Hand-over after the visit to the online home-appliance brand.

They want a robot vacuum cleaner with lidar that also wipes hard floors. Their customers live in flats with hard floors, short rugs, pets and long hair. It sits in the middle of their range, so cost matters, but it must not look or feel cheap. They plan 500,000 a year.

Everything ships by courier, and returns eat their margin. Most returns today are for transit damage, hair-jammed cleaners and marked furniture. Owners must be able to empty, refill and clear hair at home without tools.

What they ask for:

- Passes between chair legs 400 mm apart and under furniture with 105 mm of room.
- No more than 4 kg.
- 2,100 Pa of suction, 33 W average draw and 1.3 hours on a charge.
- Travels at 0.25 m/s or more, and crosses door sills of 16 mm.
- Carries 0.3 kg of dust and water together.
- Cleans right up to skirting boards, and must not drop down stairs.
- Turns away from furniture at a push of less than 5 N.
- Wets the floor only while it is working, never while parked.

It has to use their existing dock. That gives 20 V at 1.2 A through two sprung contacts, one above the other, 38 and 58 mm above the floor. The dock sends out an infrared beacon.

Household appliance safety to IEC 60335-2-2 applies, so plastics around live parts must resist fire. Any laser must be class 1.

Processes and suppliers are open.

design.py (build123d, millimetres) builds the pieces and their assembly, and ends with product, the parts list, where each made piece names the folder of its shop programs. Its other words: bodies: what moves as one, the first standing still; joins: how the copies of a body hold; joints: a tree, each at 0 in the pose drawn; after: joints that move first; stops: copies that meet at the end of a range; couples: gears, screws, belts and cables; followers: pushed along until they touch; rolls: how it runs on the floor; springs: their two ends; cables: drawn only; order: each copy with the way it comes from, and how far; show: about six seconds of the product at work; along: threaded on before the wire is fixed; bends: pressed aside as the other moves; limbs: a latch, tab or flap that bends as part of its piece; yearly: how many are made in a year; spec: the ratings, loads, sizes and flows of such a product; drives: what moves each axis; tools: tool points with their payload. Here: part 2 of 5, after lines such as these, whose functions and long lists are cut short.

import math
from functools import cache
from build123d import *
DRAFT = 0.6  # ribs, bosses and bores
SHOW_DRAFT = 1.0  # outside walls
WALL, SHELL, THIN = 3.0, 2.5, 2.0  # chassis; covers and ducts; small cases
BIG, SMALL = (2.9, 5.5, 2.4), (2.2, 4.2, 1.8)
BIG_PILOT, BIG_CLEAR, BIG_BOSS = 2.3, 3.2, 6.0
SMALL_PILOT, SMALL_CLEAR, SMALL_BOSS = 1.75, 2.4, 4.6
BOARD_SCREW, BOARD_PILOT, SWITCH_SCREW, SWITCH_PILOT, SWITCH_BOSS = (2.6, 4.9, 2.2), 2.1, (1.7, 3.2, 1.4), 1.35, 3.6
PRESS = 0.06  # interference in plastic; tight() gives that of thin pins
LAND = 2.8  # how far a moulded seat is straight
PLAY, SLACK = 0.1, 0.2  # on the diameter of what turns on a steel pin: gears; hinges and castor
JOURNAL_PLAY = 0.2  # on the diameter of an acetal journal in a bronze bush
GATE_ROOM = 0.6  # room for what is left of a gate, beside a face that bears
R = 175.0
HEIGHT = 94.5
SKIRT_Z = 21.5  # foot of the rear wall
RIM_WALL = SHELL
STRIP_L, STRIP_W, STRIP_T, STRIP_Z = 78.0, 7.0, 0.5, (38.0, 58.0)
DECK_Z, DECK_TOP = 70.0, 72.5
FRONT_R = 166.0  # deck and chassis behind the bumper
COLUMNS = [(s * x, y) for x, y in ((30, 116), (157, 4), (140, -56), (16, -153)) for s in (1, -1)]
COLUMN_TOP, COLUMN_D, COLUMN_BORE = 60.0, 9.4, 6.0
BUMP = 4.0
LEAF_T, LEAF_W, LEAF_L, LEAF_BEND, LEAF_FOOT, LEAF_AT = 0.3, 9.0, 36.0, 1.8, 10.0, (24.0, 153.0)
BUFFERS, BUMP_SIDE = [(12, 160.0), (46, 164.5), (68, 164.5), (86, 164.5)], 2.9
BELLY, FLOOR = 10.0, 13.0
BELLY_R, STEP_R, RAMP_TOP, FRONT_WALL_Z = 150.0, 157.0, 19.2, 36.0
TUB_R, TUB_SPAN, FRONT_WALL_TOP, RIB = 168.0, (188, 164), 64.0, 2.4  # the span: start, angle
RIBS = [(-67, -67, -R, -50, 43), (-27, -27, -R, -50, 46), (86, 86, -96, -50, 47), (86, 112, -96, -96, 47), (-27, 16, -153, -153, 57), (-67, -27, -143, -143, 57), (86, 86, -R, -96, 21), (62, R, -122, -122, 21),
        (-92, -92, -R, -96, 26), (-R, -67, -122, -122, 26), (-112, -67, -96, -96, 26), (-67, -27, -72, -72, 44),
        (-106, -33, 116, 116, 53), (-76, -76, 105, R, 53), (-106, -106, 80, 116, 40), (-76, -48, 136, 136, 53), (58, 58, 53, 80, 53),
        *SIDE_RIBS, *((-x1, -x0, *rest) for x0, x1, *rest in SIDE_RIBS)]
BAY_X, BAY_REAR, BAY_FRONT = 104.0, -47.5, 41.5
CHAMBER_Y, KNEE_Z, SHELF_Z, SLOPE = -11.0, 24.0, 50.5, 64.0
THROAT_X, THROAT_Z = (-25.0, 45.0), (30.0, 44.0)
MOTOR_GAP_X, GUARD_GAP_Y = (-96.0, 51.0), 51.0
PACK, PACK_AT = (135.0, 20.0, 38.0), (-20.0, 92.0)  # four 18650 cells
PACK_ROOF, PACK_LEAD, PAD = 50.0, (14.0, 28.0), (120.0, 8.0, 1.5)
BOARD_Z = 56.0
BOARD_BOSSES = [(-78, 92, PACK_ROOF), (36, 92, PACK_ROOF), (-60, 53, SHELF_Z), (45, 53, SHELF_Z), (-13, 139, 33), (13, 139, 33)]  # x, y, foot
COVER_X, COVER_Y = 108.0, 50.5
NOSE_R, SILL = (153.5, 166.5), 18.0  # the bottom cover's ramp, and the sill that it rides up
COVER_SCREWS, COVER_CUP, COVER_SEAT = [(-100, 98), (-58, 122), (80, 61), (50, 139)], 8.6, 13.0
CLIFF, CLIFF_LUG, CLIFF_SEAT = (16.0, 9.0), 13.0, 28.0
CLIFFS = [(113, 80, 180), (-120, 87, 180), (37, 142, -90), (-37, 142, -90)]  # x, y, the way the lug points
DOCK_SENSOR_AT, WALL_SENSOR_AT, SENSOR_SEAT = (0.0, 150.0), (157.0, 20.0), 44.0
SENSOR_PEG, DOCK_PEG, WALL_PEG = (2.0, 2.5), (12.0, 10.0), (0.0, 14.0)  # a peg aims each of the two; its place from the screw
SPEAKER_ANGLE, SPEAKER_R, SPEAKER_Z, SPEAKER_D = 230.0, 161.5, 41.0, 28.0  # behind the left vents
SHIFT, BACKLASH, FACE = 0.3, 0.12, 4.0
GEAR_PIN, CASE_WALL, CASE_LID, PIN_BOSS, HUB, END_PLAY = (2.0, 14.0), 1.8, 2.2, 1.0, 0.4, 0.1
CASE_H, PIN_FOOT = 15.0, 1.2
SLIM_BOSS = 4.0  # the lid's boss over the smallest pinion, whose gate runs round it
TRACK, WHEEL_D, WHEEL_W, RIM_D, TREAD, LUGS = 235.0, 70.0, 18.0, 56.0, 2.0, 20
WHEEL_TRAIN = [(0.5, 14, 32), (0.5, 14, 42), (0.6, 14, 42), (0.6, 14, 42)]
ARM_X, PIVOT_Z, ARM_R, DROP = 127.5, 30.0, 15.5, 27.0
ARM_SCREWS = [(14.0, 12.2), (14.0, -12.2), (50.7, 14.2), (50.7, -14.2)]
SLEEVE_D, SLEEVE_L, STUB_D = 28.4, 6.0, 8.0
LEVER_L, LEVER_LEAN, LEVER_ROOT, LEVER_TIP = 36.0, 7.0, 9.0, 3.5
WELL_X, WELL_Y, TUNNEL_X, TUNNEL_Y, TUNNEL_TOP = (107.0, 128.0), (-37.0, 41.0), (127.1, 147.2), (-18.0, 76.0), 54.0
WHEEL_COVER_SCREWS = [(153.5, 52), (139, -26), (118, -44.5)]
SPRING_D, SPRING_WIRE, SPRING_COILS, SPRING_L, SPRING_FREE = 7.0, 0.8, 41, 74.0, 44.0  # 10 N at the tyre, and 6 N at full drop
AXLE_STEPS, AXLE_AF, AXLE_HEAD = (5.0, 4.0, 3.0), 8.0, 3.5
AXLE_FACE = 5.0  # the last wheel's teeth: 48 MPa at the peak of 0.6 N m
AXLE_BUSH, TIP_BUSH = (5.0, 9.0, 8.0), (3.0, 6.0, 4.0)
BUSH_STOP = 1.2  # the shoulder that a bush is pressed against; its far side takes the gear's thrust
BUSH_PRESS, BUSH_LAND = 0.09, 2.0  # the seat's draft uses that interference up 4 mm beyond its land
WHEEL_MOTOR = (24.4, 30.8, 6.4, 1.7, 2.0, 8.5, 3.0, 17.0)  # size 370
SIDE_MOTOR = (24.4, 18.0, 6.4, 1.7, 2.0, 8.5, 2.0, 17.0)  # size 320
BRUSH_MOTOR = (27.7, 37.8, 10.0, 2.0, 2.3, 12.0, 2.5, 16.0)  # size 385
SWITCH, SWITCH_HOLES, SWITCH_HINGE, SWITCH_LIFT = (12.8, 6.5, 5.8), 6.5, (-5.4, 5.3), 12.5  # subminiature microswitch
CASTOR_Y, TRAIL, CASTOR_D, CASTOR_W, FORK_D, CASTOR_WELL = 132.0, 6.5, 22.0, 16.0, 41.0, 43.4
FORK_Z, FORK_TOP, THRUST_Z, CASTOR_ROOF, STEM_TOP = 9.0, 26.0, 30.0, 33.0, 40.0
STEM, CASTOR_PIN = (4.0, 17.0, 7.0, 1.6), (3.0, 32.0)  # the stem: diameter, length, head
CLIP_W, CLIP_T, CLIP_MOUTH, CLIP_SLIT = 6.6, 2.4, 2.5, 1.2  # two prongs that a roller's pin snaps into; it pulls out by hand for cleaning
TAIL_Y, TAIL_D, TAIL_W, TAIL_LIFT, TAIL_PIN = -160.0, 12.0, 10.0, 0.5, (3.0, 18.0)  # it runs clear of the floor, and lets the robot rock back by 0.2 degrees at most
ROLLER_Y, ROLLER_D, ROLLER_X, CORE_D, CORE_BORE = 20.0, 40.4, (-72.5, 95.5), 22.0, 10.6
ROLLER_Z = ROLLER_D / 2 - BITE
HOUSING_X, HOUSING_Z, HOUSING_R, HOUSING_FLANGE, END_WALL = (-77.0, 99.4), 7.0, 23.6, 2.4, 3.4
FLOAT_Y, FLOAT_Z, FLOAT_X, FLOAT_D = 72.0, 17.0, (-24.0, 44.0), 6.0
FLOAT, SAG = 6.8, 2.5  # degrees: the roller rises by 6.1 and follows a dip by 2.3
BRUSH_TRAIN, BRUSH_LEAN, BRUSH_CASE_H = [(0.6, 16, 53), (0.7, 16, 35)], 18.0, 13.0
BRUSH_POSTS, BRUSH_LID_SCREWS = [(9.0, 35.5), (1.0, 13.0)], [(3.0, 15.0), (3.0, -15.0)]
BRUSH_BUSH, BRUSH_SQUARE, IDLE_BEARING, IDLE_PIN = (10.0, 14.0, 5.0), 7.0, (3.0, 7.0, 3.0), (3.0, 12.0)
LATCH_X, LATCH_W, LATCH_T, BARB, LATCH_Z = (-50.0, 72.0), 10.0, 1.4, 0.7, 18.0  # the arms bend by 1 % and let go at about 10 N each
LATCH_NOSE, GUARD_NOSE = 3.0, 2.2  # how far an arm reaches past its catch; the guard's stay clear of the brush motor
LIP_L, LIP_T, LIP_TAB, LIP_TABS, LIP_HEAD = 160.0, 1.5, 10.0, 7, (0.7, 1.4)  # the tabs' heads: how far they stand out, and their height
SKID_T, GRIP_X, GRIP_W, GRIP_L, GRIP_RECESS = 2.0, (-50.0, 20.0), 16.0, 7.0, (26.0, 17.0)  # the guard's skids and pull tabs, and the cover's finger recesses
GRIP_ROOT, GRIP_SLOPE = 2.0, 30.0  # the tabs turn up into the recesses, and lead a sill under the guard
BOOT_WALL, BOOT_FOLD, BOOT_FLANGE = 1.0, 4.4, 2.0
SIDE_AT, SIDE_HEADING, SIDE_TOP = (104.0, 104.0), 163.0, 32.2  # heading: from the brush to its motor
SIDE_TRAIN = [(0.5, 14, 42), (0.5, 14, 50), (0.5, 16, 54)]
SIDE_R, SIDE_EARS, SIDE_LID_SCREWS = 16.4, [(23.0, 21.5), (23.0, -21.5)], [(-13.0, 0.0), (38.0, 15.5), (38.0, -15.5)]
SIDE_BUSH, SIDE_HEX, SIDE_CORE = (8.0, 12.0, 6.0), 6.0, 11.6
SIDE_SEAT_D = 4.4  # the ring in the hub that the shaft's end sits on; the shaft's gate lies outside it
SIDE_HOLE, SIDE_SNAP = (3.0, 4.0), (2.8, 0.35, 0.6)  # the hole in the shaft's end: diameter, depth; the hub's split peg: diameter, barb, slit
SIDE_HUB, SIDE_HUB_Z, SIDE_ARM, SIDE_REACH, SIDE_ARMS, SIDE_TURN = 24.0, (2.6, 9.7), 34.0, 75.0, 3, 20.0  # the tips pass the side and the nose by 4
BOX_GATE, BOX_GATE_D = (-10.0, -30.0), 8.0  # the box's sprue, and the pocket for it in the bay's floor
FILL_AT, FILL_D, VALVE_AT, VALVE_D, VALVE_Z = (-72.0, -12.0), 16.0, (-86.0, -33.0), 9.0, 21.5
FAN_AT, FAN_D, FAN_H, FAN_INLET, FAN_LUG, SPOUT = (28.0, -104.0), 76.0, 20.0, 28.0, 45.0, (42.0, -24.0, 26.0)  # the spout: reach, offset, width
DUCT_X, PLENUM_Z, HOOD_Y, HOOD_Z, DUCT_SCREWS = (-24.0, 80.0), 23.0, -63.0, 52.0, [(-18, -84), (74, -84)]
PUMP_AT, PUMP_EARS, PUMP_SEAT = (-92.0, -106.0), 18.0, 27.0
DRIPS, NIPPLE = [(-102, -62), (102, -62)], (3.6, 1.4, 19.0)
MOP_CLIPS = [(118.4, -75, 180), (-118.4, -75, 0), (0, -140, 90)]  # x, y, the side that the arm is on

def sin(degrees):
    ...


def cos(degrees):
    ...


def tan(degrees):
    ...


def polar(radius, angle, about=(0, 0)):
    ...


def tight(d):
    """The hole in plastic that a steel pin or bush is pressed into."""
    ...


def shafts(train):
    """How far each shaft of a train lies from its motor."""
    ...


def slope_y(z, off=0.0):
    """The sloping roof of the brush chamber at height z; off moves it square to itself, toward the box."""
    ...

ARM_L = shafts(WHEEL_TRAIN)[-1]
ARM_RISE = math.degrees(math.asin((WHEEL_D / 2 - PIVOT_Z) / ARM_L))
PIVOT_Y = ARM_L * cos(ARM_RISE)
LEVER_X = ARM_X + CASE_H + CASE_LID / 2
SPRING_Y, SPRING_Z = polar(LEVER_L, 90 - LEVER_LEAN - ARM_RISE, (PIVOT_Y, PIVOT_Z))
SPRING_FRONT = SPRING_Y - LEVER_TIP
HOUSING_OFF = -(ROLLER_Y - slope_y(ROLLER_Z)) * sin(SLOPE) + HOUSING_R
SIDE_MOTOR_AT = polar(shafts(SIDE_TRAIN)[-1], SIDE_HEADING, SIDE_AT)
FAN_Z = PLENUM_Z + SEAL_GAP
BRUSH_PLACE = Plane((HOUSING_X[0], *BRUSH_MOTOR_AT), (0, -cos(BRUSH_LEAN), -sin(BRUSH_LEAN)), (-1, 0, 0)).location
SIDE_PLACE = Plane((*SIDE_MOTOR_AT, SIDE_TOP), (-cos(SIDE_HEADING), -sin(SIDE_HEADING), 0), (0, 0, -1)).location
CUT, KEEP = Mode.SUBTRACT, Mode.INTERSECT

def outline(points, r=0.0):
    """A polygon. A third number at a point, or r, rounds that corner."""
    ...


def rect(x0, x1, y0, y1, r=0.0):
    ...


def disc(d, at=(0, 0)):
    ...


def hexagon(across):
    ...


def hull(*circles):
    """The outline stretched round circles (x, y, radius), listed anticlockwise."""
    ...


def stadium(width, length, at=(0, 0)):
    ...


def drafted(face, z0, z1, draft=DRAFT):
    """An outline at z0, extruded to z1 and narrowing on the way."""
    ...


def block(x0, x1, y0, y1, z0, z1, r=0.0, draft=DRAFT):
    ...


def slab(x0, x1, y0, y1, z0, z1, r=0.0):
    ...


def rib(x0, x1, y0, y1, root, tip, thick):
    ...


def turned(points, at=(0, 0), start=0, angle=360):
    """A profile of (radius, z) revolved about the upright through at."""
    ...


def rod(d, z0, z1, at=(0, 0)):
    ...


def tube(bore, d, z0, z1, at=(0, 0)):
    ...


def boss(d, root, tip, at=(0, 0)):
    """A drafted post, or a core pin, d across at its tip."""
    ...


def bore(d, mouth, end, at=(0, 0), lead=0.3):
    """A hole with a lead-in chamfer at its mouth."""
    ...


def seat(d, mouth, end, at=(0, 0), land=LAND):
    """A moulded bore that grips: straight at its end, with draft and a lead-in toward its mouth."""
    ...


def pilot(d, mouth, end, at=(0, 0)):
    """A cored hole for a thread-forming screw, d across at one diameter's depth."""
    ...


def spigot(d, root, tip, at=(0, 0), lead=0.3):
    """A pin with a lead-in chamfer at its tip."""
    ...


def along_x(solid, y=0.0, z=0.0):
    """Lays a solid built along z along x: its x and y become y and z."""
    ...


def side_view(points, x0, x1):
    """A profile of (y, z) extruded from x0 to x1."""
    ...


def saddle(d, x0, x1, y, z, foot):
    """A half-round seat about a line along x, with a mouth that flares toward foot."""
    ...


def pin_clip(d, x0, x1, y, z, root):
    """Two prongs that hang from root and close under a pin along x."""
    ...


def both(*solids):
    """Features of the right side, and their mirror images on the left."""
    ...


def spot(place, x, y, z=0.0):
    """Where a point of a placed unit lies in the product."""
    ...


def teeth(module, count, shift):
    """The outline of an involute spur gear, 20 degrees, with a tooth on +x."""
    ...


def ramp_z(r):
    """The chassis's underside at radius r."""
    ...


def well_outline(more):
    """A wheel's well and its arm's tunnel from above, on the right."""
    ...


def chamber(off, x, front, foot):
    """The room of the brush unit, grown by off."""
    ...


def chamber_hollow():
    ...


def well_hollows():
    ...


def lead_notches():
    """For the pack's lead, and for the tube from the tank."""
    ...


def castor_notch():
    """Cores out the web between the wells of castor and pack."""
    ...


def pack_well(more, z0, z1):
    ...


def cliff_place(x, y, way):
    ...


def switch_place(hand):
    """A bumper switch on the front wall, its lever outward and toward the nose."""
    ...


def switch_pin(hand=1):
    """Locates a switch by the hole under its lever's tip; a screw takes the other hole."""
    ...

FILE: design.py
def switch_pilot(hand=1):
    return pilot(SWITCH_PILOT, 0, -4.9, (-hand * SWITCH_HOLES / 2, 0))


def buffer(angle, start):
    """A rib that the bumper's wall meets at the end of its stroke."""
    tip = R - RIM_WALL - max(BUMP * sin(angle), BUMP_SIDE) - 0.03
    return Rot(0, 0, angle) * block(start, tip, -RIB / 2, RIB / 2, SKIRT_Z, FRONT_WALL_Z - 1, draft=SHOW_DRAFT)


def side_case_rooms():
    """The side brush's gear case stands in the dish's step, and its output end closes an opening there."""
    screw = spot(SIDE_PLACE, *SIDE_LID_SCREWS[2])[:2]
    return [drafted(hull((*SIDE_AT, SIDE_R + 0.3), (*screw, SMALL_BOSS / 2 + 1)), BELLY, FRONT_WALL_Z + 1, -DRAFT),
            drafted(hull((*SIDE_AT, SIDE_R + 0.2), (*SIDE_MOTOR_AT, SIDE_R - 1.8)), SIDE_TOP - CASE_H - CASE_LID - 0.4, FRONT_WALL_Z + 1, -DRAFT) - rod(2 * (STEP_R - WALL - 1), 0, HEIGHT)]


def latch_ribs(foot):
    """Beside a latch's arm: the ribs on whose tops its barb catches."""
    return [block(-3, -0.1, y - 0.8, y + 0.8, foot, LATCH_Z) for y in (-3, 3)]


def speaker_baffle(root):
    """A flat face for the speaker's rim, with a cradle that it stands in."""
    half, face = SPEAKER_D / 2 + 2.5, SPEAKER_R - (SPEAKER_Z - root) * tan(DRAFT)
    cradle = block(face - 1.5, TUB_R - 2, -half, half, root, SPEAKER_Z) - saddle(SPEAKER_D + 0.2, 0, R, 0, SPEAKER_Z, HEIGHT)
    return Rot(0, 0, SPEAKER_ANGLE) * (cradle + block(face, TUB_R - 2, -half, half, root, SPEAKER_Z + half))


SIDE_BOSSES = [spot(SIDE_PLACE, *at)[:2] for at in SIDE_EARS]
FAN_SCREWS = [(FAN_AT[0] + s * FAN_LUG, FAN_AT[1]) for s in (1, -1)]
PUMP_SCREWS = [(PUMP_AT[0] + s * PUMP_EARS, PUMP_AT[1]) for s in (1, -1)]
LEAF_SCREWS = [(s * LEAF_AT[0], LEAF_AT[1]) for s in (1, -1)]
CLIFF_SCREWS = [spot(cliff_place(*c), CLIFF_LUG, 0)[:2] for c in CLIFFS]
HOOD_SCREWS = [(s * x, y) for s in (1, -1) for x, y in WHEEL_COVER_SCREWS]
FLOOR_BOSSES = [*((at, SIDE_TOP - THIN) for at in SIDE_BOSSES), *((at, FAN_Z) for at in FAN_SCREWS), *((at, PUMP_SEAT) for at in PUMP_SCREWS),
                *((at, PLENUM_Z - THIN) for at in DUCT_SCREWS), *((at, FRONT_WALL_Z) for at in LEAF_SCREWS), *((at, CLIFF_SEAT) for at in CLIFF_SCREWS),
                *((at, PIVOT_Z) for at in HOOD_SCREWS), (WALL_SENSOR_AT, FRONT_WALL_Z)]
SADDLE_X = [FLOAT_X[0] + 1.6, FLOAT_X[1] - 4.2]
SADDLE_T = 2.6
MOP_LATCHES = [Location((x, y, 0), (0, 0, way)) for x, y, way in MOP_CLIPS]
SENSOR_PEGS = [((x + dx, y + dy), z) for (x, y), (dx, dy), z in ((DOCK_SENSOR_AT, DOCK_PEG, SENSOR_SEAT), (WALL_SENSOR_AT, WALL_PEG, FRONT_WALL_Z))]
TAIL_Z = TAIL_LIFT + TAIL_D / 2
PACK_REAR = PACK_AT[1] - PACK[1] / 2 - 0.8 - WALL


@cache
def make_chassis():
    root, outer = BELLY + 1, BAY_X + WALL
    with BuildPart() as chassis:
        # the bay with the brush chamber under its shelf, and the wells of wheels, pack and castor
        add(block(-outer, outer, BAY_REAR - WALL - 0.2, BAY_FRONT + WALL + 0.2, root, DECK_Z, 2))
        add(block(-BAY_X, BAY_X, BAY_REAR + 0.2, BAY_FRONT - 0.4, FLOOR, DECK_Z, 1, -DRAFT) - chamber(WALL, R, R, 0), mode=CUT)
        add(both(drafted(well_outline(SHELL), PIVOT_Z, root, -DRAFT)))
        add([pack_well(WALL, root, PACK_ROOF + WALL), boss(CASTOR_WELL + 2 * THIN, root, CASTOR_ROOF + WALL, (0, CASTOR_Y)),
             block(-8, 8, PACK_AT[1], CASTOR_Y, root, CASTOR_ROOF + WALL - 1)])
        add([boss(COLUMN_D, root, COLUMN_TOP, at) for at in COLUMNS])
        add([boss(BIG_BOSS, root, top, at) for at, top in FLOOR_BOSSES])
        add([boss(COVER_CUP + 4, root, COVER_SEAT + WALL, at) + boss(BIG_BOSS, root, COVER_SEAT + 8, at) for at in COVER_SCREWS])
        # the tub's rear wall, open at the exhaust, the charging leads and the speaker, and the ribs
        tub = turned([(TUB_R - WALL - 0.3, root), (TUB_R, root), (TUB_R - 0.6, DECK_Z), (TUB_R - WALL + 0.3, DECK_Z)], start=TUB_SPAN[0], angle=TUB_SPAN[1])
        add(tub.cut(block(77, R, -R, -110, FAN_Z - SHELL - 1, HEIGHT, draft=-DRAFT), block(STRIP_L / 2 - 5, STRIP_L / 2 + 9, -R, -150, STRIP_Z[0] - 5, HEIGHT, draft=-DRAFT)))
        add(speaker_baffle(root))
        add([Rot(0, 0, SPEAKER_ANGLE) * room for room in (saddle(SPEAKER_D - 4, SPEAKER_R - 2, R, 0, SPEAKER_Z, HEIGHT),
                                                          block(SPEAKER_R + 2.1, R, -SPEAKER_D / 2, SPEAKER_D / 2, root, HEIGHT, draft=-DRAFT))], mode=CUT)
        add([rib(*run, root, top, RIB) & rod(2 * (TUB_R - 1.5 if run[2] < 0 else FRONT_R - 1), 0, HEIGHT) for *run, top in RIBS])
        # the front wall behind the bumper, with pads for the switches, buffers that take a knock, and ribs that keep the springs from turning
        front = turned([(FRONT_R - WALL, SKIRT_Z), (FRONT_R, SKIRT_Z), (FRONT_R - 0.45, FRONT_WALL_TOP), (FRONT_R - WALL + 0.45, FRONT_WALL_TOP)], start=32, angle=116)
        add(front.cut(block(-58, 58, 0, R, FRONT_WALL_Z, HEIGHT, draft=-DRAFT), block(-R, R, 0, 128, FRONT_WALL_Z, HEIGHT, draft=-DRAFT)))
        pad = stadium(SWITCH_BOSS, SWITCH_BOSS + 1.8, (0, 0.9))
        add([switch_place(s) * Pos(x * SWITCH_HOLES / 2, 0) * drafted(pad, 0, SKIRT_Z + 1 - FRONT_WALL_Z, -DRAFT) for s in (1, -1) for x in (1, -1)])
        leaf_x, heel = LEAF_AT[0], LEAF_AT[1] - LEAF_FOOT / 2 - 0.05
        add(both(*(buffer(*rib_at) for rib_at in BUFFERS),
                 block(leaf_x - 1, leaf_x + 4.5, heel - THIN, heel, FRONT_WALL_Z + 1.5, root, draft=-DRAFT), block(leaf_x - 0.8, leaf_x + 0.8, heel - 1, LEAF_AT[1], FRONT_WALL_Z, root, draft=-DRAFT)))
        add([turned([(BELLY_R, BELLY), (STEP_R, ramp_z(STEP_R)), (STEP_R + 0.1, SKIRT_Z), (R + 1, SKIRT_Z), (R + 1, 0), (BELLY_R, 0)], start=-1.5, angle=183),
             turned([(BELLY_R, BELLY), (R + 1, ramp_z(R + 1)), (R + 1, 0), (BELLY_R, 0)], start=181.5, angle=177)], mode=CUT)
        # the dish: a ramp up to the rear wall, a step and a ledge behind the bumper
        inner = [(BELLY_R - 0.5, FLOOR), (0, FLOOR), (0, BELLY), (BELLY_R, BELLY)]
        add(turned([*inner, (STEP_R, ramp_z(STEP_R)), (STEP_R + 0.1, SKIRT_Z), (FRONT_R, SKIRT_Z), (FRONT_R, SKIRT_Z + SHELL), (STEP_R - WALL + 0.2, SKIRT_Z + SHELL),
                    (STEP_R - WALL, ramp_z(STEP_R - WALL) + WALL + 0.2)], start=-1.5, angle=183))
        add(turned([*inner, (R, RAMP_TOP), (R, SKIRT_Z), (R - SHELL, SKIRT_Z)], start=181.5, angle=177))
        # seats for the board, the dock receiver, the water outlets and the mop's latches
        add([block(x - 5, x + 5, BAY_FRONT + 1, y + 5, SHELF_Z, SHELF_Z + WALL) for x, y, foot in BOARD_BOSSES if foot == SHELF_Z])
        add([boss(BIG_BOSS, foot + 1, BOARD_Z, (x, y)) for x, y, foot in BOARD_BOSSES] + [boss(BIG_BOSS, CASTOR_ROOF + 1, SENSOR_SEAT, DOCK_SENSOR_AT)])
        add([*(boss(NIPPLE[0], FLOOR, NIPPLE[2], at) for at in DRIPS), *(switch_place(s) * switch_pin(-s) for s in (1, -1))])
        add([place * ledge for place in MOP_LATCHES for ledge in latch_ribs(FLOOR)])
        add([boss(SMALL_BOSS - 0.6, SKIRT_Z + 1, z, at) + spigot(SENSOR_PEG[0], z, z + SENSOR_PEG[1], at) for at, z in SENSOR_PEGS])
        # clips for the tail roller's pin, and skids that shield them and keep the pin in
        inside, end, top = TAIL_W / 2 + 0.3, TAIL_PIN[1] / 2 + 0.3, ramp_z(-TAIL_Y) + 1.6
        skid = side_view([(-BELLY_R, BELLY + 1), (-BELLY_R, BELLY), (TAIL_Y + 2, TAIL_Z - 3), (TAIL_Y - 2.5, TAIL_Z - 3), (TAIL_Y - 3.5, top)], end - 1, end + 3)
        add(both(pin_clip(TAIL_PIN[0], inside, inside + CLIP_T, TAIL_Y, TAIL_Z, top), skid & block(end, end + THIN, -R, 0, top, 0)))
        # hollows from below
        add([chamber_hollow(), slab(*MOTOR_GAP_X, GUARD_GAP_Y - 1, PACK_REAR, BELLY, FLOOR),
             pack_well(0, BELLY, PACK_ROOF), boss(CASTOR_WELL, BELLY, CASTOR_ROOF, (0, CASTOR_Y)), castor_notch()], mode=CUT)
        add([boss(STEM[0] + 4.6, CASTOR_ROOF + 1, THRUST_Z, (0, CASTOR_Y)), boss(STEM[0] + 4.6, CASTOR_ROOF + 1, STEM_TOP - 0.2, (0, CASTOR_Y))])
        add([slab(x, x + SADDLE_T, FLOAT_Y - 6, PACK_REAR + 1, BELLY, FLOAT_Z + 7) - saddle(FLOAT_D + 0.3, x, x + SADDLE_T, FLOAT_Y, FLOAT_Z, BELLY) for x in SADDLE_X])
        add([boss(COLUMN_BORE, BELLY, COLUMN_TOP - THIN, at) + rod(BIG_CLEAR, BELLY, COLUMN_TOP, at) for at in COLUMNS], mode=CUT)
        add([boss(COVER_CUP + 0.4, BELLY, COVER_SEAT, at) + rod(BIG_PILOT, BELLY, COVER_SEAT + 8, at) for at in COVER_SCREWS], mode=CUT)
        # openings
        add(well_hollows() + lead_notches() + side_case_rooms(), mode=CUT)
        add(both(*pivot_bores()), mode=CUT)
        add([slab(*THROAT_X, CHAMBER_Y - 3, 2, *THROAT_Z), block(DUCT_X[0] - 0.2, DUCT_X[1] + 0.2, BAY_REAR - 4, BAY_REAR + 1, FLOOR, DECK_Z, draft=-DRAFT),
             rod(5, BELLY, FLOOR, VALVE_AT), rod(BOX_GATE_D, FLOOR - GATE_ROOM, FLOOR, BOX_GATE), bore(STEM[0] + SLACK, STEM_TOP - 0.2, THRUST_Z, (0, CASTOR_Y)),
             *(cliff_place(*c) * slab(-CLIFF[0] / 2 - 0.3, CLIFF[0] / 2 + 0.3, -CLIFF[1] / 2 - 0.3, CLIFF[1] / 2 + 0.3, BELLY, CLIFF_SEAT, 1) for c in CLIFFS),
             *(rod(NIPPLE[1], BELLY, NIPPLE[2], at) for at in DRIPS),
             *(place * slab(-0.1, LATCH_T + 2.4, -LATCH_W / 2 - 0.2, LATCH_W / 2 + 0.2, BELLY, FLOOR) for place in MOP_LATCHES)], mode=CUT)
        # pilot holes
        add([pilot(BIG_PILOT, top, max(ramp_z(math.hypot(*at)), BELLY) + WALL if math.hypot(*at) < STEP_R - 3 or at[1] < -5 else SKIRT_Z + 1.4, at) for at, top in FLOOR_BOSSES], mode=CUT)
        add([pilot(BOARD_PILOT, BOARD_Z, foot + (0 if foot > 40 else WALL), (x, y)) for x, y, foot in BOARD_BOSSES] + [pilot(BIG_PILOT, SENSOR_SEAT, CASTOR_ROOF + 1.5, DOCK_SENSOR_AT)], mode=CUT)
        add([switch_place(s) * switch_pilot(-s) for s in (1, -1)], mode=CUT)
    return chassis.part


@cache
def make_bottom_cover():
    """Holds the pack in its well and the brush pivots in their saddles; its nose reaches under the bumper and lifts the robot on to a sill."""
    under, step, top = BELLY - SHELL, STEP_R + 0.4, RAMP_TOP - 0.5
    with BuildPart() as cover:
        add(turned([(0, under), (NOSE_R[0], under), (NOSE_R[1], SILL), (NOSE_R[1], top), (NOSE_R[1] - SHELL, top), (step, ramp_z(STEP_R)), (BELLY_R + 0.4, BELLY), (0, BELLY)], angle=180))
        with BuildSketch(Plane.XY.offset(under)):
            add(rect(-COVER_X, COVER_X, COVER_Y, R, 4))
            add([disc(CASTOR_WELL + 1, (0, CASTOR_Y)), disc(2 * SIDE_ARM + 4, SIDE_AT)], mode=CUT)
            add([rect(x - GRIP_RECESS[0] / 2, x + GRIP_RECESS[0] / 2, COVER_Y - 8, COVER_Y + GRIP_RECESS[1], 7) for x in GRIP_X], mode=CUT)
            add([rect(x - CLIFF[1] / 2 - 2, x + CLIFF[1] / 2 + 2, y - CLIFF[0] / 2 - 2, y + CLIFF[0] / 2 + 2, 3) for x, y, way in CLIFFS if way == -90], mode=CUT)
        extrude(amount=top, mode=KEEP)
        add([boss(COVER_CUP, BELLY, COVER_SEAT, at) for at in COVER_SCREWS])
        add([block(x + 0.3, x + SADDLE_T - 0.3, FLOAT_Y - 2.6, FLOAT_Y + 2.6, BELLY, FLOAT_Z - FLOAT_D / 2 - 0.1) for x in SADDLE_X])
        add([block(PACK_AT[0] + x, PACK_AT[0] + x + 1.4, PACK_AT[1] - 9, PACK_AT[1] + 9, BELLY, BELLY + 1) for x in (-50, 0, 50)])
        add([boss(BIG[1] + 0.4, under, COVER_SEAT - THIN, at) + rod(BIG_CLEAR, under, COVER_SEAT, at) for at in COVER_SCREWS], mode=CUT)
    return cover.part


@cache
def make_castor_fork():
    """About the swivel's axis; the roller trails at -y, and the skirt keeps its pin in."""
    cheek = CASTOR_W / 2 + 0.3
    with BuildPart() as fork:
        add(turned([(0, FORK_TOP), (FORK_D / 2 - 0.3, FORK_TOP, 2.5), (FORK_D / 2, FORK_Z), (FORK_D / 2 - 1.6, FORK_Z), (FORK_D / 2 - 1.9, FORK_TOP - THIN, 1), (0, FORK_TOP - THIN)]))
        add(both(pin_clip(CASTOR_PIN[0], cheek, cheek + CLIP_T, -TRAIL, CASTOR_D / 2, FORK_TOP - 1)))
        add([boss(STEM[0] + 4, FORK_TOP - 1, THRUST_Z, (0, 0)), boss(STEM[0] + 4, FORK_TOP - 1, STEM_TOP - STEM[1], (0, 0))])
        add(bore(tight(STEM[0]), THRUST_Z, STEM_TOP - STEM[1]), mode=CUT)
    return fork.part


@cache
def make_castor_roller():
    half, crown, hub = CASTOR_W / 2, CASTOR_D / 2, CASTOR_PIN[0] / 2 + SLACK / 2
    with BuildPart() as roller:
        with BuildSketch(Plane.XZ):
            with BuildLine():
                ThreePointArc((crown - 1.6, GATE_ROOM - half), (crown, 0), (crown - 1.6, half - GATE_ROOM))
                Polyline((crown - 1.6, half - GATE_ROOM), (crown - 3.2, half - GATE_ROOM), (crown - 3.4, 1.2), (hub + 2.1, 1.2), (hub + 2, half), (hub, half),
                         (hub, -half), (hub + 2, -half), (hub + 2.1, -1.2), (crown - 3.4, -1.2), (crown - 3.2, GATE_ROOM - half), (crown - 1.6, GATE_ROOM - half))
            make_face()
        revolve(axis=Axis.Z)
    return roller.part


@cache
def make_tail_roller():
    half, crown, hub = TAIL_W / 2, TAIL_D / 2, TAIL_PIN[0] / 2 + SLACK / 2
    with BuildPart() as roller:
        with BuildSketch(Plane.XZ):
            with BuildLine():
                ThreePointArc((crown - 0.6, GATE_ROOM - half), (crown, 0), (crown - 0.6, half - GATE_ROOM))
                side = [(crown - 0.6, half - GATE_ROOM), (crown - 1.8, half - GATE_ROOM), (crown - 1.9, 1), (hub + 1.4, 1), (hub + 1.3, half), (hub, half)]
                Polyline(*side, *((r, -z) for r, z in side[::-1]))
            make_face()
        revolve(axis=Axis.Z)
    return roller.part


@cache
def make_castor_stem():
    d, long, head, high = STEM
    with BuildPart() as stem:
        add(turned([(0, high), (head / 2, high, 0.4), (head / 2, 0, 0.2), (d / 2, 0), (d / 2, 0.4 - long), (d / 2 - 0.4, -long), (0, -long)]))
    return stem.part


# ---------------------------------------------------------------- gears and gear cases
# In a case, z runs along the shafts from the motor's face, and x from the motor to the output.

GEAR_FOOT, GEAR_TOP = THIN + PIN_BOSS + END_PLAY, CASE_H - PIN_BOSS - END_PLAY


def pinion(stage, shaft):
    with BuildPart() as gear:
        add(drafted(teeth(stage[0], stage[1], SHIFT), 0, FACE + 1, 0))
        add(bore(tight(shaft), 0, FACE + 1, lead=0.2), mode=CUT)
    return gear.part


def wheel_blank(stage, hub, face=FACE):
    """Teeth on a rim and a web, from z = 0 up."""
    module, _, count = stage
    rim_inside = module * (count / 2 - SHIFT - 1.25) - 1.6
    with BuildPart() as blank:
        add(drafted(teeth(module, count, -SHIFT), 0, face, 0))
        add(turned([(hub / 2, 0), (rim_inside, 0), (rim_inside - 0.2, face - 2.2), (hub / 2 + 0.1, face - 2.2)]), mode=CUT)
    return blank.part


def cluster(stage, following, long=GEAR_TOP - GEAR_FOOT):
    """One stage's wheel with the next stage's pinion on top, to turn on a pin."""
    with BuildPart() as gear:
        add(Pos(0, 0, HUB) * wheel_blank(stage, GEAR_PIN[0] + 3.4))
        add([drafted(teeth(following[0], following[1], SHIFT), HUB + FACE, long, 0), rod(GEAR_PIN[0] + 2.6, 0, HUB)])
        add(bore(GEAR_PIN[0] + PLAY, 0, long, lead=0.2), mode=CUT)
    return gear.part


def bush_seat(bush, mouth, stop, at):
    """A seat with a shoulder at stop."""
    return [seat(bush[1] - BUSH_PRESS, mouth, stop, at, BUSH_LAND), rod(bush[0] + 0.3, stop, stop + math.copysign(BUSH_STOP, stop - mouth), at)]


def motor_holes(motor):
    _, _, nose, _, _, _, thread, apart = motor
    return [bore(nose + 0.1, 0, THIN)] + [rod(thread + 0.2, 0, THIN, (0, s * apart / 2)) for s in (1, -1)]


def gear_case(shape, motor, pins, screws, high=CASE_H):
    """A tub with the motor's seat, bosses for the gear pins and bosses for the lid's screws."""
    with BuildPart() as case:
        add(drafted(shape(0), 0, high))
        add(drafted(shape(-CASE_WALL), high, THIN), mode=CUT)
        add([boss(SMALL_BOSS - 0.3, 0, high, at) for at in screws])
        add([rod(GEAR_PIN[0] + 3, THIN, THIN + PIN_BOSS, (x, 0)) for x in pins])
        add([bore(tight(GEAR_PIN[0]), THIN + PIN_BOSS, PIN_FOOT, (x, 0), 0.2) for x in pins] + motor_holes(motor), mode=CUT)
        add([pilot(SMALL_PILOT, high, THIN, at) for at in screws], mode=CUT)
    return case.part


def gear_lid(shape, pins, screws, high=CASE_H, ears=(), slim=None):
    """A plate with sockets for the gear pins."""
    with BuildPart() as lid:
        add([drafted(face, high, high + CASE_LID, 0) for face in (shape(0), *(disc(SMALL_BOSS + 0.8, at) for at in screws), *ears)])
        add([rod(SLIM_BOSS if x == slim else GEAR_PIN[0] + 3, high - PIN_BOSS, high, (x, 0)) for x in pins])
        add([bore(GEAR_PIN[0] + 0.04, high - PIN_BOSS, high + 0.4, (x, 0), 0.2) for x in pins], mode=CUT)
        add([rod(SMALL_CLEAR, high, high + CASE_LID, at) for at in screws], mode=CUT)
    return lid.part


# ---------------------------------------------------------------- wheel modules

ARM_PINS = shafts(WHEEL_TRAIN)[1:-1]
WHEEL_FACE = TRACK / 2 + WHEEL_W / 2 - ARM_X  # the wheel's outer face, in the arm
BUSH_Z = THIN - BUSH_STOP  # where a bush ends in its case
WHEEL_BACK, WHEEL_NOSE = WHEEL_FACE - WHEEL_W, BUSH_Z - AXLE_BUSH[2] - 0.2
AXLE_GEAR_Z, TIP_BUSH_Z = 8.0, CASE_H + CASE_LID - TIP_BUSH[2]
AXLE_SHOULDER = THIN + 2
STUB_FOOT = TUNNEL_X[1] - ARM_X - 0.4


def arm_shape(more):
    return hull((0, 0, ARM_R + more), (ARM_L, 0, ARM_R + more))


@cache
def make_motor_pinion():
    return pinion(WHEEL_TRAIN[0], WHEEL_MOTOR[4])


@cache
def make_first_gear():
    return cluster(*WHEEL_TRAIN[0:2])


@cache
def make_second_gear():
    return cluster(*WHEEL_TRAIN[1:3])


@cache
def make_third_gear():
    return cluster(*WHEEL_TRAIN[2:4])

@cache
def make_axle_gear():
    foot, shoulder = THIN + END_PLAY - AXLE_GEAR_Z, AXLE_SHOULDER - AXLE_GEAR_Z
    with BuildPart() as gear:
        add(wheel_blank(WHEEL_TRAIN[3], AXLE_STEPS[1] + 3, AXLE_FACE))
        add(rod(AXLE_STEPS[1] + 2.9, foot, 0))
        add([rod(AXLE_STEPS[0] + PLAY, foot, shoulder), bore(tight(AXLE_STEPS[1]), shoulder, AXLE_FACE)], mode=CUT)
    return gear.part


@cache
def make_arm_case():
    """Gear case and swing arm in one; the sleeve round the motor is its inner pivot."""
    foot = BUSH_Z - AXLE_BUSH[2]
    with BuildPart() as case:
        add(gear_case(arm_shape, WHEEL_MOTOR, ARM_PINS, ARM_SCREWS))
        add(turned([(WHEEL_MOTOR[0] / 2 + 0.15, 0), (SLEEVE_D / 2, 0), (SLEEVE_D / 2 - 0.06, 0.4 - SLEEVE_L), (SLEEVE_D / 2 - 0.4, -SLEEVE_L), (WHEEL_MOTOR[0] / 2 + 0.25, -SLEEVE_L)]))
        add(turned([(0, 0), (AXLE_BUSH[1] / 2 + 2, 0), (AXLE_BUSH[1] / 2 + 2, -LAND), (AXLE_BUSH[1] / 2 + 1.7, foot), (0, foot)], (ARM_L, 0)))
        add(bush_seat(AXLE_BUSH, foot, BUSH_Z, (ARM_L, 0)), mode=CUT)
    return case.part


@cache
def make_arm_lid(hand=1):
    """Carries the outer pivot, and the lever for the spring, the stop and the drop switch."""
    top, tip = CASE_H + CASE_LID, polar(LEVER_L, -90 - LEVER_LEAN)
    with BuildPart() as lid:
        add(gear_lid(arm_shape, ARM_PINS, ARM_SCREWS, slim=ARM_PINS[0]))
        add(drafted(hull((0, 0, LEVER_ROOT), (*tip, LEVER_TIP)), CASE_H, top, 0))
        add([boss(STUB_D + 4, top, STUB_FOOT), spigot(STUB_D, STUB_FOOT, STUB_FOOT + 3), rod(TIP_BUSH[1] + 4, TIP_BUSH_Z, top + 1.5, (ARM_L, 0))])
        add([bore(TIP_BUSH[1] - PRESS, TIP_BUSH_Z, top, (ARM_L, 0)), rod(TIP_BUSH[0] + 1, top, top + 0.3, (ARM_L, 0)), rod(2.4, CASE_H, top, tip), boss(STUB_D - 3.6, CASE_H, STUB_FOOT + 1.2)], mode=CUT)
        if hand < 0:
            mirror(about=Plane.XZ, mode=Mode.REPLACE)
    return lid.part


@cache
def make_wheel_axle():
    """In the arm's z: a hexagon head in the wheel, a journal, a knurled seat for the gear, a second journal."""
    big, knurl, tip = (d / 2 for d in AXLE_STEPS)
    end = CASE_H + CASE_LID - 0.2
    with BuildPart() as axle:
        add(turned([(0, WHEEL_BACK + AXLE_HEAD), (big - 0.02, WHEEL_BACK + AXLE_HEAD), (big - 0.02, AXLE_SHOULDER - 0.8), (knurl, AXLE_SHOULDER), (knurl, AXLE_GEAR_Z + AXLE_FACE - 0.8),
                    (tip - 0.02, AXLE_GEAR_Z + AXLE_FACE), (tip - 0.02, end - 0.3), (tip - 0.3, end), (0, end)]))
        add(drafted(hexagon(AXLE_AF), WHEEL_BACK, WHEEL_BACK + AXLE_HEAD, 0))
    return axle.part


@cache
def make_wheel():
    """In the arm's z: a cup that opens toward the arm and covers its bearing boss."""
    rim_r, nose = RIM_D / 2, WHEEL_NOSE
    with BuildPart() as wheel:
        add(turned([(0, WHEEL_BACK), (rim_r - 0.2, WHEEL_BACK), (rim_r, WHEEL_FACE), (rim_r - SHELL, WHEEL_FACE), (rim_r - SHELL - 0.2, WHEEL_BACK + SHELL), (0, WHEEL_BACK + SHELL)]))
        add([boss(AXLE_AF + 5, WHEEL_BACK + 1, WHEEL_BACK + AXLE_HEAD + THIN), boss(AXLE_STEPS[0] + 4, WHEEL_BACK + 1, nose)])
        add([Rot(0, 0, a) * block(3.5, rim_r - 1, -0.8, 0.8, WHEEL_BACK + 1, nose - 1) for a in range(0, 360, 60)])
        add([drafted(hexagon(AXLE_AF - PRESS / 2), WHEEL_BACK + AXLE_HEAD, WHEEL_BACK, -DRAFT), seat(tight(AXLE_STEPS[0] - 0.04), WHEEL_BACK + AXLE_HEAD, nose)], mode=CUT)
    return wheel.part


SHIELD_Z = WHEEL_FACE - 3


@cache
def make_dust_shield():
    """In the arm's z: it sits on the bearing boss, and its lip runs inside the wheel's rim."""
    hub, lip = AXLE_BUSH[1] / 2 + 2 + PLAY / 2, RIM_D / 2 - SHELL - 0.6
    with BuildPart() as shield:
        add(turned([(hub, SHIELD_Z), (lip - 1.4, SHIELD_Z), (lip - 1.3, SHIELD_Z - 2), (lip - 0.1, SHIELD_Z - 2), (lip, SHIELD_Z + THIN), (hub + 2, SHIELD_Z + THIN), (hub + 1.9, 0),
                    (hub + 0.3, 0), (hub, -0.3)]))
    return shield.part


@cache
def make_tyre():
    """Two rows of staggered lugs, moulded over the wheel's rim."""
    outer, middle = WHEEL_D / 2, WHEEL_BACK + WHEEL_W / 2
    with BuildPart() as tyre:
        add(turned([(RIM_D / 2 - 0.2, WHEEL_BACK), (outer - 0.8, WHEEL_BACK), (outer, WHEEL_BACK + 0.8), (outer, WHEEL_FACE - 0.8), (outer - 0.8, WHEEL_FACE), (RIM_D / 2, WHEEL_FACE)]))
        for row, (start, end) in enumerate(((middle - 0.75, WHEEL_BACK), (middle + 0.75, WHEEL_FACE))):
            groove = drafted(outline([(outer - TREAD, -1.5), (outer + 1, -2.3), (outer + 1, 2.3), (outer - TREAD, 1.5)]), start, end, -DRAFT)
            add([Rot(0, 0, 360 / LUGS * (k + row / 2)) * groove for k in range(LUGS)], mode=CUT)
    return tyre.part


LEVER_EDGE = math.degrees(math.asin((LEVER_ROOT - LEVER_TIP) / LEVER_L))
LEVER_TILT = DROP - LEVER_LEAN - ARM_RISE - LEVER_EDGE  # of the lever's rear edge at full drop


def lever_y(z):
    """The lever's rear edge at full drop."""
    return PIVOT_Y - (LEVER_ROOT + (z - PIVOT_Z) * sin(LEVER_TILT)) / cos(LEVER_TILT)


DROP_SWITCH_AT = (LEVER_X - 4.2, lever_y(TUNNEL_TOP + SWITCH[2] / 2 + 1.6) - 6)
SPRING_REAR = SPRING_FRONT - SPRING_L


def fender(more, x0, x1):
    (y0, y1), r = WELL_Y, WHEEL_D / 2 + 1 + more
    lean = 0.1
    profile = side_view([(y0 - more - lean, PIVOT_Z), (y1 + more + lean, PIVOT_Z), (y1 + more - 0.4, WHEEL_D + 2 + more, r), (y0 - more + 0.4, WHEEL_D + 2 + more, r)], x0, x1 + 1)
    return profile & block(-R, x1, -R, R, PIVOT_Z, HEIGHT)


def tunnel(more, top):
    (t0, t1), (u0, u1) = TUNNEL_X, TUNNEL_Y
    return drafted(outline([(t0 - more, u0 - more), (t1 + more, u0 - more), (t1 + more, u1 + more, 4.5 + more), (t0 - more, u1 + more)]), PIVOT_Z, top)


def pivot_bores():
    """Half in the chassis, half in the wheel's cover."""
    t0, t1 = TUNNEL_X
    return [along_x(rod(SLEEVE_D + 0.3, t0 - 3, t0 + 1), PIVOT_Y, PIVOT_Z), along_x(rod(STUB_D + 0.3, t1 - 1, t1 + 3), PIVOT_Y, PIVOT_Z)]


@cache
def make_wheel_cover(hand=1):
    """Closes the arm's pivots; carries the spring's hook, both stops and the drop switch."""
    (t0, t1), roof = TUNNEL_X, TUNNEL_TOP - THIN
    with BuildPart() as cover:
        add(fender(SHELL, WELL_X[0], WELL_X[1] + SHELL + 0.3) & block(WELL_X[0], R, -R, R, PIVOT_Z, HEIGHT))
        add(tunnel(SHELL, TUNNEL_TOP))
        add([drafted(hull((x, y, 4), (x + dx, y + dy, 4)), PIVOT_Z, PIVOT_Z + THIN, 0) for (x, y), (dx, dy) in zip(WHEEL_COVER_SCREWS, ((-2, 0), (0, 4), (0, 4)))])
        add([fender(0, 0, WELL_X[1] + 0.3), tunnel(0, roof),
             slab(0, WELL_X[1] - 0.4, -17, 21, TUNNEL_TOP, HEIGHT), slab(0, R, -R, R, DECK_Z - 0.1, HEIGHT)], mode=CUT)
        add([block(ARM_X + 4, ARM_X + 12, -1, 1, roof + 1, WHEEL_D / 2 + ARM_R / cos(ARM_RISE) - 0.1),
             side_view([(SPRING_REAR + 12, TUNNEL_TOP), (SPRING_REAR - 6, TUNNEL_TOP), (SPRING_REAR - 5, SPRING_Z + 3.5), (SPRING_REAR - 0.1, SPRING_Z + 3.5),
                        (SPRING_REAR, SPRING_Z - 5)], t0, t1) & block(LEVER_X - 1.25, LEVER_X + 1.25, -R, R, TUNNEL_TOP, HEIGHT)])
        switch = Pos(*DROP_SWITCH_AT, TUNNEL_TOP)
        add([switch * switch_pin(), switch * boss(SWITCH_BOSS, -THIN, -5.6, (-SWITCH_HOLES / 2, 0))])
        add([slab(LEVER_X - 1.7, LEVER_X + 1.7, lever_y(TUNNEL_TOP), PIVOT_Y + 13, roof, TUNNEL_TOP),
             side_view([(SPRING_REAR - 3.6, SPRING_Z - 0.5), (SPRING_REAR - 2.4, SPRING_Z - 0.5), (SPRING_REAR - 2.2, SPRING_Z + 4), (SPRING_REAR - 3.8, SPRING_Z + 4)], t0 + 8, t1),
             switch * switch_pilot(), *pivot_bores(), *(rod(BIG_CLEAR, PIVOT_Z, PIVOT_Z + THIN, at) for at in WHEEL_COVER_SCREWS)], mode=CUT)
        if hand < 0:
            mirror(about=Plane.YZ, mode=Mode.REPLACE)
    return cover.part


@cache
def make_wheel_spring():
    # The envelope between lever and post; the hooks reach on to their seats, 79 apart, and pull with 17 N
    with BuildPart() as spring:
        add(tube(SPRING_D - 2 * SPRING_WIRE, SPRING_D, 0, SPRING_L))
    return spring.part


# ---------------------------------------------------------------- side brush

SIDE_PINS, SIDE_L = shafts(SIDE_TRAIN)[1:-1], shafts(SIDE_TRAIN)[-1]
SIDE_SEAT = SIDE_HUB_Z[0] + 3.4  # the shaft's end, in the hub
SIDE_PEG = 4.2


def side_shape(more):
    return hull((0, 0, SIDE_R - 2 + more), (SIDE_L, 0, SIDE_R + more))


@cache
def make_side_first_gear():
    return cluster(*SIDE_TRAIN[0:2])


@cache
def make_side_second_gear():
    return cluster(*SIDE_TRAIN[1:3])


@cache
def make_side_shaft():
    """In the case's z: the last wheel, its journal and the hexagon that the brush sits on."""
    shoulder, end, journal = SIDE_TOP - SIDE_HUB_Z[1], SIDE_TOP - SIDE_SEAT, (SIDE_BUSH[0] - JOURNAL_PLAY) / 2
    with BuildPart() as shaft:
        add(Pos(0, 0, GEAR_FOOT + HUB) * wheel_blank(SIDE_TRAIN[2], SIDE_BUSH[0]))
        add([rod(2 * journal, GEAR_FOOT, GEAR_FOOT + FACE), boss(SIDE_BUSH[0] + 1, GEAR_FOOT + FACE, GEAR_TOP), drafted(hexagon(SIDE_HEX), shoulder, end),
             turned([(0, GEAR_TOP), (journal, GEAR_TOP), (journal, CASE_H + SIDE_BUSH[2]), (journal - 0.3, shoulder), (0, shoulder)])])
        add([turned([(0, GEAR_FOOT), (SIDE_PEG / 2 + PLAY / 2, GEAR_FOOT), (SIDE_PEG / 2 + PLAY / 2, GEAR_FOOT + 3), (SIDE_PEG / 2 - 0.2, end - SIDE_HOLE[1]), (0, end - SIDE_HOLE[1])]),
             bore(SIDE_HOLE[0], end, end - SIDE_HOLE[1], lead=0.2)], mode=CUT)  # the hub's barbs catch where the bore widens
    return shaft.part


@cache
def make_side_case():
    with BuildPart() as case:
        add(gear_case(side_shape, SIDE_MOTOR, SIDE_PINS, SIDE_LID_SCREWS))
        add([drafted(hull((x, y, 4), (x, math.copysign(SIDE_R - 3, y), 4)), 0, THIN, 0) for x, y in SIDE_EARS])
        add([rod(SIDE_BUSH[0], THIN, THIN + PIN_BOSS, (SIDE_L, 0)), spigot(SIDE_PEG, THIN, GEAR_FOOT + 2.6, (SIDE_L, 0))])
        add([rod(BIG_CLEAR, 0, THIN, at) for at in SIDE_EARS] + [boss(1.6, 0, GEAR_FOOT + 1.2, (SIDE_L, 0))], mode=CUT)
    return case.part


@cache
def make_side_lid():
    with BuildPart() as lid:
        add(gear_lid(side_shape, SIDE_PINS, SIDE_LID_SCREWS, slim=SIDE_PINS[0]))
        add([boss(SIDE_BUSH[1] + 4, CASE_H, CASE_H + SIDE_BUSH[2], (SIDE_L, 0)), rod(SIDE_BUSH[1] + 4, CASE_H - PIN_BOSS, CASE_H, (SIDE_L, 0))])
        add(bush_seat(SIDE_BUSH, CASE_H + SIDE_BUSH[2], CASE_H, (SIDE_L, 0)), mode=CUT)
    return lid.part


SIDE_ARM_Z = 5.0


def hub_body():
    """The hard hub's outside, with three fins that lock the soft ring to it."""
    low, high = SIDE_HUB_Z
    core = turned([(0, low), (SIDE_CORE / 2 - 0.1, low), (SIDE_CORE / 2, SIDE_ARM_Z), (SIDE_CORE / 2 - 0.1, high), (0, high)])
    return core.fuse(*(Rot(0, 0, 360 / SIDE_ARMS * (k + 0.5)) * slab(0, SIDE_HUB / 2 - 2.6, -2, 2, SIDE_ARM_Z - 1, SIDE_ARM_Z + 1, 0.8) for k in range(SIDE_ARMS)))


@cache
def make_side_hub():
    """Takes the shaft's hexagon; its split peg snaps into the shaft's end and pulls out by hand."""
    low, high = SIDE_HUB_Z
    (hole, deep), (peg, barb, slit) = SIDE_HOLE, SIDE_SNAP
    foot, crest = SIDE_SEAT - 1.6, SIDE_SEAT + deep + (peg - hole) / 2 + barb + 0.03
    with BuildPart() as hub:
        add(hub_body())
        socket = drafted(hexagon(SIDE_HEX + 0.05), SIDE_SEAT - GATE_ROOM, high, -DRAFT) - rod(SIDE_SEAT_D, low, SIDE_SEAT)
        add([socket, boss(SIDE_SEAT_D + 0.4, low, foot), slab(-2.3, 2.3, -1.1, 1.1, low, SIDE_SEAT)], mode=CUT)  # the last leaves windows under the barbs
        head = [(peg / 2 - 0.2, crest - barb - 0.2), (peg / 2 + barb, crest), (peg / 2 + barb, crest + 0.2), (peg / 2 - 0.2, crest + 0.9)]
        add([spigot(peg, foot, crest + 1.2), *(turned(head, start=a - 35, angle=70) for a in (0, 180))])
        add(slab(-slit / 2, slit / 2, -2, 2, SIDE_SEAT, crest + 2), mode=CUT)
    return hub.part


@cache
def make_side_brush():
    """A soft ring round the hub, with arms; each arm ends in a socket for a tuft."""
    low, high = SIDE_HUB_Z
    with BuildPart() as brush:
        add(turned([(0, low), (SIDE_HUB / 2 - 2, low), (SIDE_HUB / 2, SIDE_ARM_Z), (SIDE_HUB / 2 - 0.2, high - 2.2), (0, high - 2.2)]))
        arm = along_x(turned([(0, 8), (1.7, 8), (1.5, SIDE_ARM - 9), (2.3, SIDE_ARM - 7), (2.3, SIDE_ARM), (1.2, SIDE_ARM), (1.2, SIDE_ARM - 5), (0, SIDE_ARM - 5)]), 0, SIDE_ARM_Z)
        add([Rot(0, 0, 360 / SIDE_ARMS * k) * arm for k in range(SIDE_ARMS)])
        add(hub_body(), mode=CUT)
    return brush.part


@cache
def make_side_tuft():
    """Nylon bristles, bent down to the floor."""
    with BuildPart() as tuft:
        for x, z, wide, high in ((SIDE_ARM, SIDE_ARM_Z, 2.4, 2.4), ((SIDE_ARM + SIDE_REACH) / 2, SIDE_ARM_Z - 2.2, 5, 1.8), (SIDE_REACH, 0.7, 9, 1.4)):
            with BuildSketch(Plane.YZ.offset(x)):
                with Locations((0, z)):
                    Ellipse(wide / 2, high / 2)
        loft()
        add(along_x(rod(2.4, SIDE_ARM - 5, SIDE_ARM), 0, SIDE_ARM_Z))
    return tuft.part


# ---------------------------------------------------------------- main brush

BRUSH_PIN, BRUSH_L = shafts(BRUSH_TRAIN)[1:]
BRUSH_GEAR_L = BRUSH_CASE_H - THIN - 2 * (PIN_BOSS + END_PLAY)
BRUSH_EARS = [spot(BRUSH_PLACE.inverse(), HOUSING_X[0], y, z)[:2] for y, z in BRUSH_POSTS]
BRUSH_TIP, BRUSH_FOOT = 2.4, BUSH_Z - BRUSH_BUSH[2]  # the output gear's outer journal, and the inner end of its bush
SQUARE_Z = HOUSING_X[0] - ROLLER_X[0]  # where the roller's cap begins
HOUSING_Y = (ROLLER_Y - HOUSING_R, ROLLER_Y + HOUSING_R)
CAP_T, CAP_D, CAP_PLUG = 2.0, 24.0, 8.0
CORE_L = ROLLER_X[1] - ROLLER_X[0] - 2 * CAP_T
SLOT_MOUTH, SLOT_FOOT, SLOT_FLOOR = 3.0, 4.6, 8.0
GUARD_Z = HOUSING_Z - THIN


def brush_outline(more):
    """The hull of three circles in a row."""
    pinion_r, wheel_r, output_r = 13.0 + more, 18.7 + more, 15.1 + more
    return (hull((0, 0, pinion_r), (BRUSH_PIN, 0, wheel_r)) + hull((BRUSH_PIN, 0, wheel_r), (BRUSH_L, 0, output_r))).face()


def arch(off, x0, x1):
    """The brush housing's outside, or with off its inside."""
    (rear, front), top, under = HOUSING_Y, ROLLER_Z + HOUSING_R - off, HOUSING_OFF - off
    knee = KNEE_Z + (rear + off - slope_y(KNEE_Z, under)) * tan(SLOPE)
    return side_view([(rear + off - 0.2, HOUSING_Z), (front - off + 0.3, HOUSING_Z), (front - off - 0.2, top, HOUSING_R - off - 2), (slope_y(top, under), top), (rear + off, knee)], x0, x1)


def housing_hollows():
    """The roller's room, the saddle of its bearing, and a rebate that keeps the boot's bead clear of the roller."""
    left, right = HOUSING_X
    rebate = block(THROAT_X[0] - 2 * BOOT_WALL, THROAT_X[1] + 2 * BOOT_WALL, HOUSING_Y[0] + THIN - 0.1, ROLLER_Y - 10, HOUSING_Z, ROLLER_Z + HOUSING_R - SHELL)
    return [arch(SHELL, left, right) & block(left + THIN - 0.3, right - END_WALL, -R, R, HOUSING_Z, HEIGHT), saddle(IDLE_BEARING[1] + 0.05, right - END_WALL - 1, right, ROLLER_Y, ROLLER_Z, HOUSING_Z),
            arch(SHELL - BOOT_WALL, left, right) & rebate]


MOUTH_Z = (THROAT_Z[0] - 3.1, THROAT_Z[1] - 4.6)  # the housing's own throat
GUARD_LATCHES = [Location((x, y + way * (HOUSING_FLANGE + 0.1), 0), (0, 0, 90 * way)) for x in LATCH_X for y, way in zip(HOUSING_Y, (-1, 1))]


@cache
def make_brush_housing():
    (left, right), (rear, front) = HOUSING_X, HOUSING_Y
    with BuildPart() as housing:
        add(arch(0, left, right + 1) & block(-R, right, -R, R, HOUSING_Z, HEIGHT))
        add(slab(left, right, rear - HOUSING_FLANGE, front + HOUSING_FLANGE, HOUSING_Z, HOUSING_Z + THIN))
        for x, way in zip(FLOAT_X, (1, -1)):  # arms with their pivots; off the floor they rest on the bottom cover
            rest = BELLY + (FLOAT_Y - COVER_Y) * tan(SAG)
            arm = side_view([(front - 1, HOUSING_Z + THIN), (front + HOUSING_FLANGE, HOUSING_Z + THIN), (front + HOUSING_FLANGE, rest), (COVER_Y + 3, rest),
                             (FLOAT_Y + 4.4, FLOAT_Z - 4, 2), (FLOAT_Y + 4.5, FLOAT_Z), (FLOAT_Y + 4.4, FLOAT_Z + 4.5, 2), (front - 1, FLOAT_Z + 6)], x - 2, x + 2)
            add([arm & block(x - 1.25, x + 1.25, front + HOUSING_FLANGE - 0.5, R, FLOAT_Z, z) for z in (0, SHELF_Z)])
            add(arm & block(x - 1.6, x + 1.6, 0, front + HOUSING_FLANGE, HOUSING_Z + THIN, SHELF_Z))
            add(along_x(spigot(FLOAT_D, x, x + way * 5), FLOAT_Y, FLOAT_Z))
        add([along_x(boss(SMALL_BOSS, left, left - BRUSH_CASE_H), *at) for at in BRUSH_POSTS])
        add([place * ledge for place in GUARD_LATCHES for ledge in latch_ribs(HOUSING_Z + THIN)])
        add(housing_hollows(), mode=CUT)
        add([slab(*THROAT_X, rear - 1, ROLLER_Y - 12, *MOUTH_Z),
             along_x(rod(BRUSH_BUSH[1] + 3.8, left, left + THIN + 1), ROLLER_Y, ROLLER_Z),
             *(along_x(pilot(SMALL_PILOT, left - BRUSH_CASE_H, left - 2), *at) for at in BRUSH_POSTS)], mode=CUT)
    return housing.part


CATCH = LATCH_Z - 0.15  # where a barb's lower ramp begins


def latch_window(foot, top=CATCH):
    """The opening under a barb."""
    return block(-1.6, 0, -LATCH_W / 2 - 1, LATCH_W / 2 + 1, top, foot, draft=-DRAFT)


def latch(root, nose=LATCH_NOSE):
    """An upright arm on the origin's +x side; its barb has a lead-in, and a ramp of 45 degrees by which a pull frees it."""
    profile = [(0, root), (LATCH_T, root), (LATCH_T - 0.15, CATCH + nose), (0.15, CATCH + nose), (-BARB, CATCH + BARB + 0.3), (-BARB, CATCH + BARB), (0, CATCH)]
    return Plane.XZ * drafted(outline(profile), -LATCH_W / 2, LATCH_W / 2, 0) & block(-2, 3, -LATCH_W / 2, LATCH_W / 2, root, HEIGHT / 3)


@cache
def make_brush_guard():
    (left, right), rear, front = HOUSING_X, HOUSING_Y[0] - HOUSING_FLANGE, HOUSING_Y[1] + HOUSING_FLANGE
    with BuildPart() as guard:
        add(side_view([(rear - 3.2, GUARD_Z), (front + 1.6, GUARD_Z), (front + 3.2, HOUSING_Z - 1), (front + 3.2, HOUSING_Z), (rear - 3.2, HOUSING_Z)], left + 0.2, right))
        add(block(right - END_WALL + 0.4, right - 0.6, ROLLER_Y - 3.2, ROLLER_Y + 3.2, HOUSING_Z, ROLLER_Z - IDLE_BEARING[1] / 2 - 0.05))  # holds the bearing up
        add([block(x, x + 1.2, y, y + 8, HOUSING_Z, HOUSING_Z + 2.5) for x in (left + THIN, right - END_WALL - 1.4) for y in (HOUSING_Y[0] + SHELL + 0.2, HOUSING_Y[1] - SHELL - 8.2)])
        # a skid at each end, which sets the brush's bite and closes the mouth there, and two tabs to pull it off by
        keel = side_view([(rear - 2, GUARD_Z + 1), (rear - 2, GUARD_Z), (ROLLER_Y - 10, 0), (ROLLER_Y, 0), (front + 1, GUARD_Z), (front + 1, GUARD_Z + 1)], left, right)
        add([keel & block(x, x + SKID_T, -R, R, GUARD_Z + 1, -1) for x in (left + 0.8, right - 0.6 - SKID_T)])
        knee, rise = front + GRIP_ROOT, GRIP_L * tan(GRIP_SLOPE)
        tab = [(front, GUARD_Z), (knee, GUARD_Z), (knee + GRIP_L, GUARD_Z + rise), (knee + GRIP_L, HOUSING_Z + rise), (knee, HOUSING_Z), (front, HOUSING_Z)]
        add([side_view(tab, x - GRIP_W / 2, x + GRIP_W / 2) for x in GRIP_X])
        add([slab(ROLLER_X[0] + 0.5, ROLLER_X[1] - 1.5, ROLLER_Y - 16.6, ROLLER_Y + 16.6, GUARD_Z, HOUSING_Z, 2),
             *(slab(LIP_X + x - LIP_TAB / 2, LIP_X + x + LIP_TAB / 2, LIP_Y - LIP_T / 2 + 0.05, LIP_Y + LIP_T / 2 - 0.05, GUARD_Z, HOUSING_Z) for x in LIP_TAB_XS)], mode=CUT)
        add([place * latch(GUARD_Z + 1, GUARD_NOSE) for place in GUARD_LATCHES])
        add([place * latch_window(GUARD_Z) for place in GUARD_LATCHES], mode=CUT)
    return guard.part


LIP_X, LIP_Y = sum(ROLLER_X) / 2, ROLLER_Y - 19.6
LIP_TAB_XS = [(LIP_L - LIP_TAB - 4) * (k / (LIP_TABS - 1) - 0.5) for k in range(LIP_TABS)]


def lip_outline():
    """A blade from the floor to the guard, with arrow-headed tabs that are pulled through the guard's slots."""
    half, (barb, high) = LIP_TAB / 2, LIP_HEAD
    side = [(half, GUARD_Z), (half, HOUSING_Z), (half + barb, HOUSING_Z), (half + barb, HOUSING_Z + 0.4), (half - 0.5, HOUSING_Z + high)]
    tabs = [point for x in LIP_TAB_XS[::-1] for point in (*((x + u, v) for u, v in side), *((x - u, v) for u, v in side[::-1]))]
    return [(-LIP_L / 2, 0), (LIP_L / 2, 0), (LIP_L / 2, GUARD_Z), *tabs, (-LIP_L / 2, GUARD_Z)]


@cache
def make_floor_lip():
    with BuildPart() as lip:
        add(drafted(outline(lip_outline()), 0, LIP_T, 0))
    return lip.part


@cache
def make_brush_pinion():
    return pinion(BRUSH_TRAIN[0], BRUSH_MOTOR[4])


@cache
def make_brush_gear():
    return cluster(*BRUSH_TRAIN, BRUSH_GEAR_L)
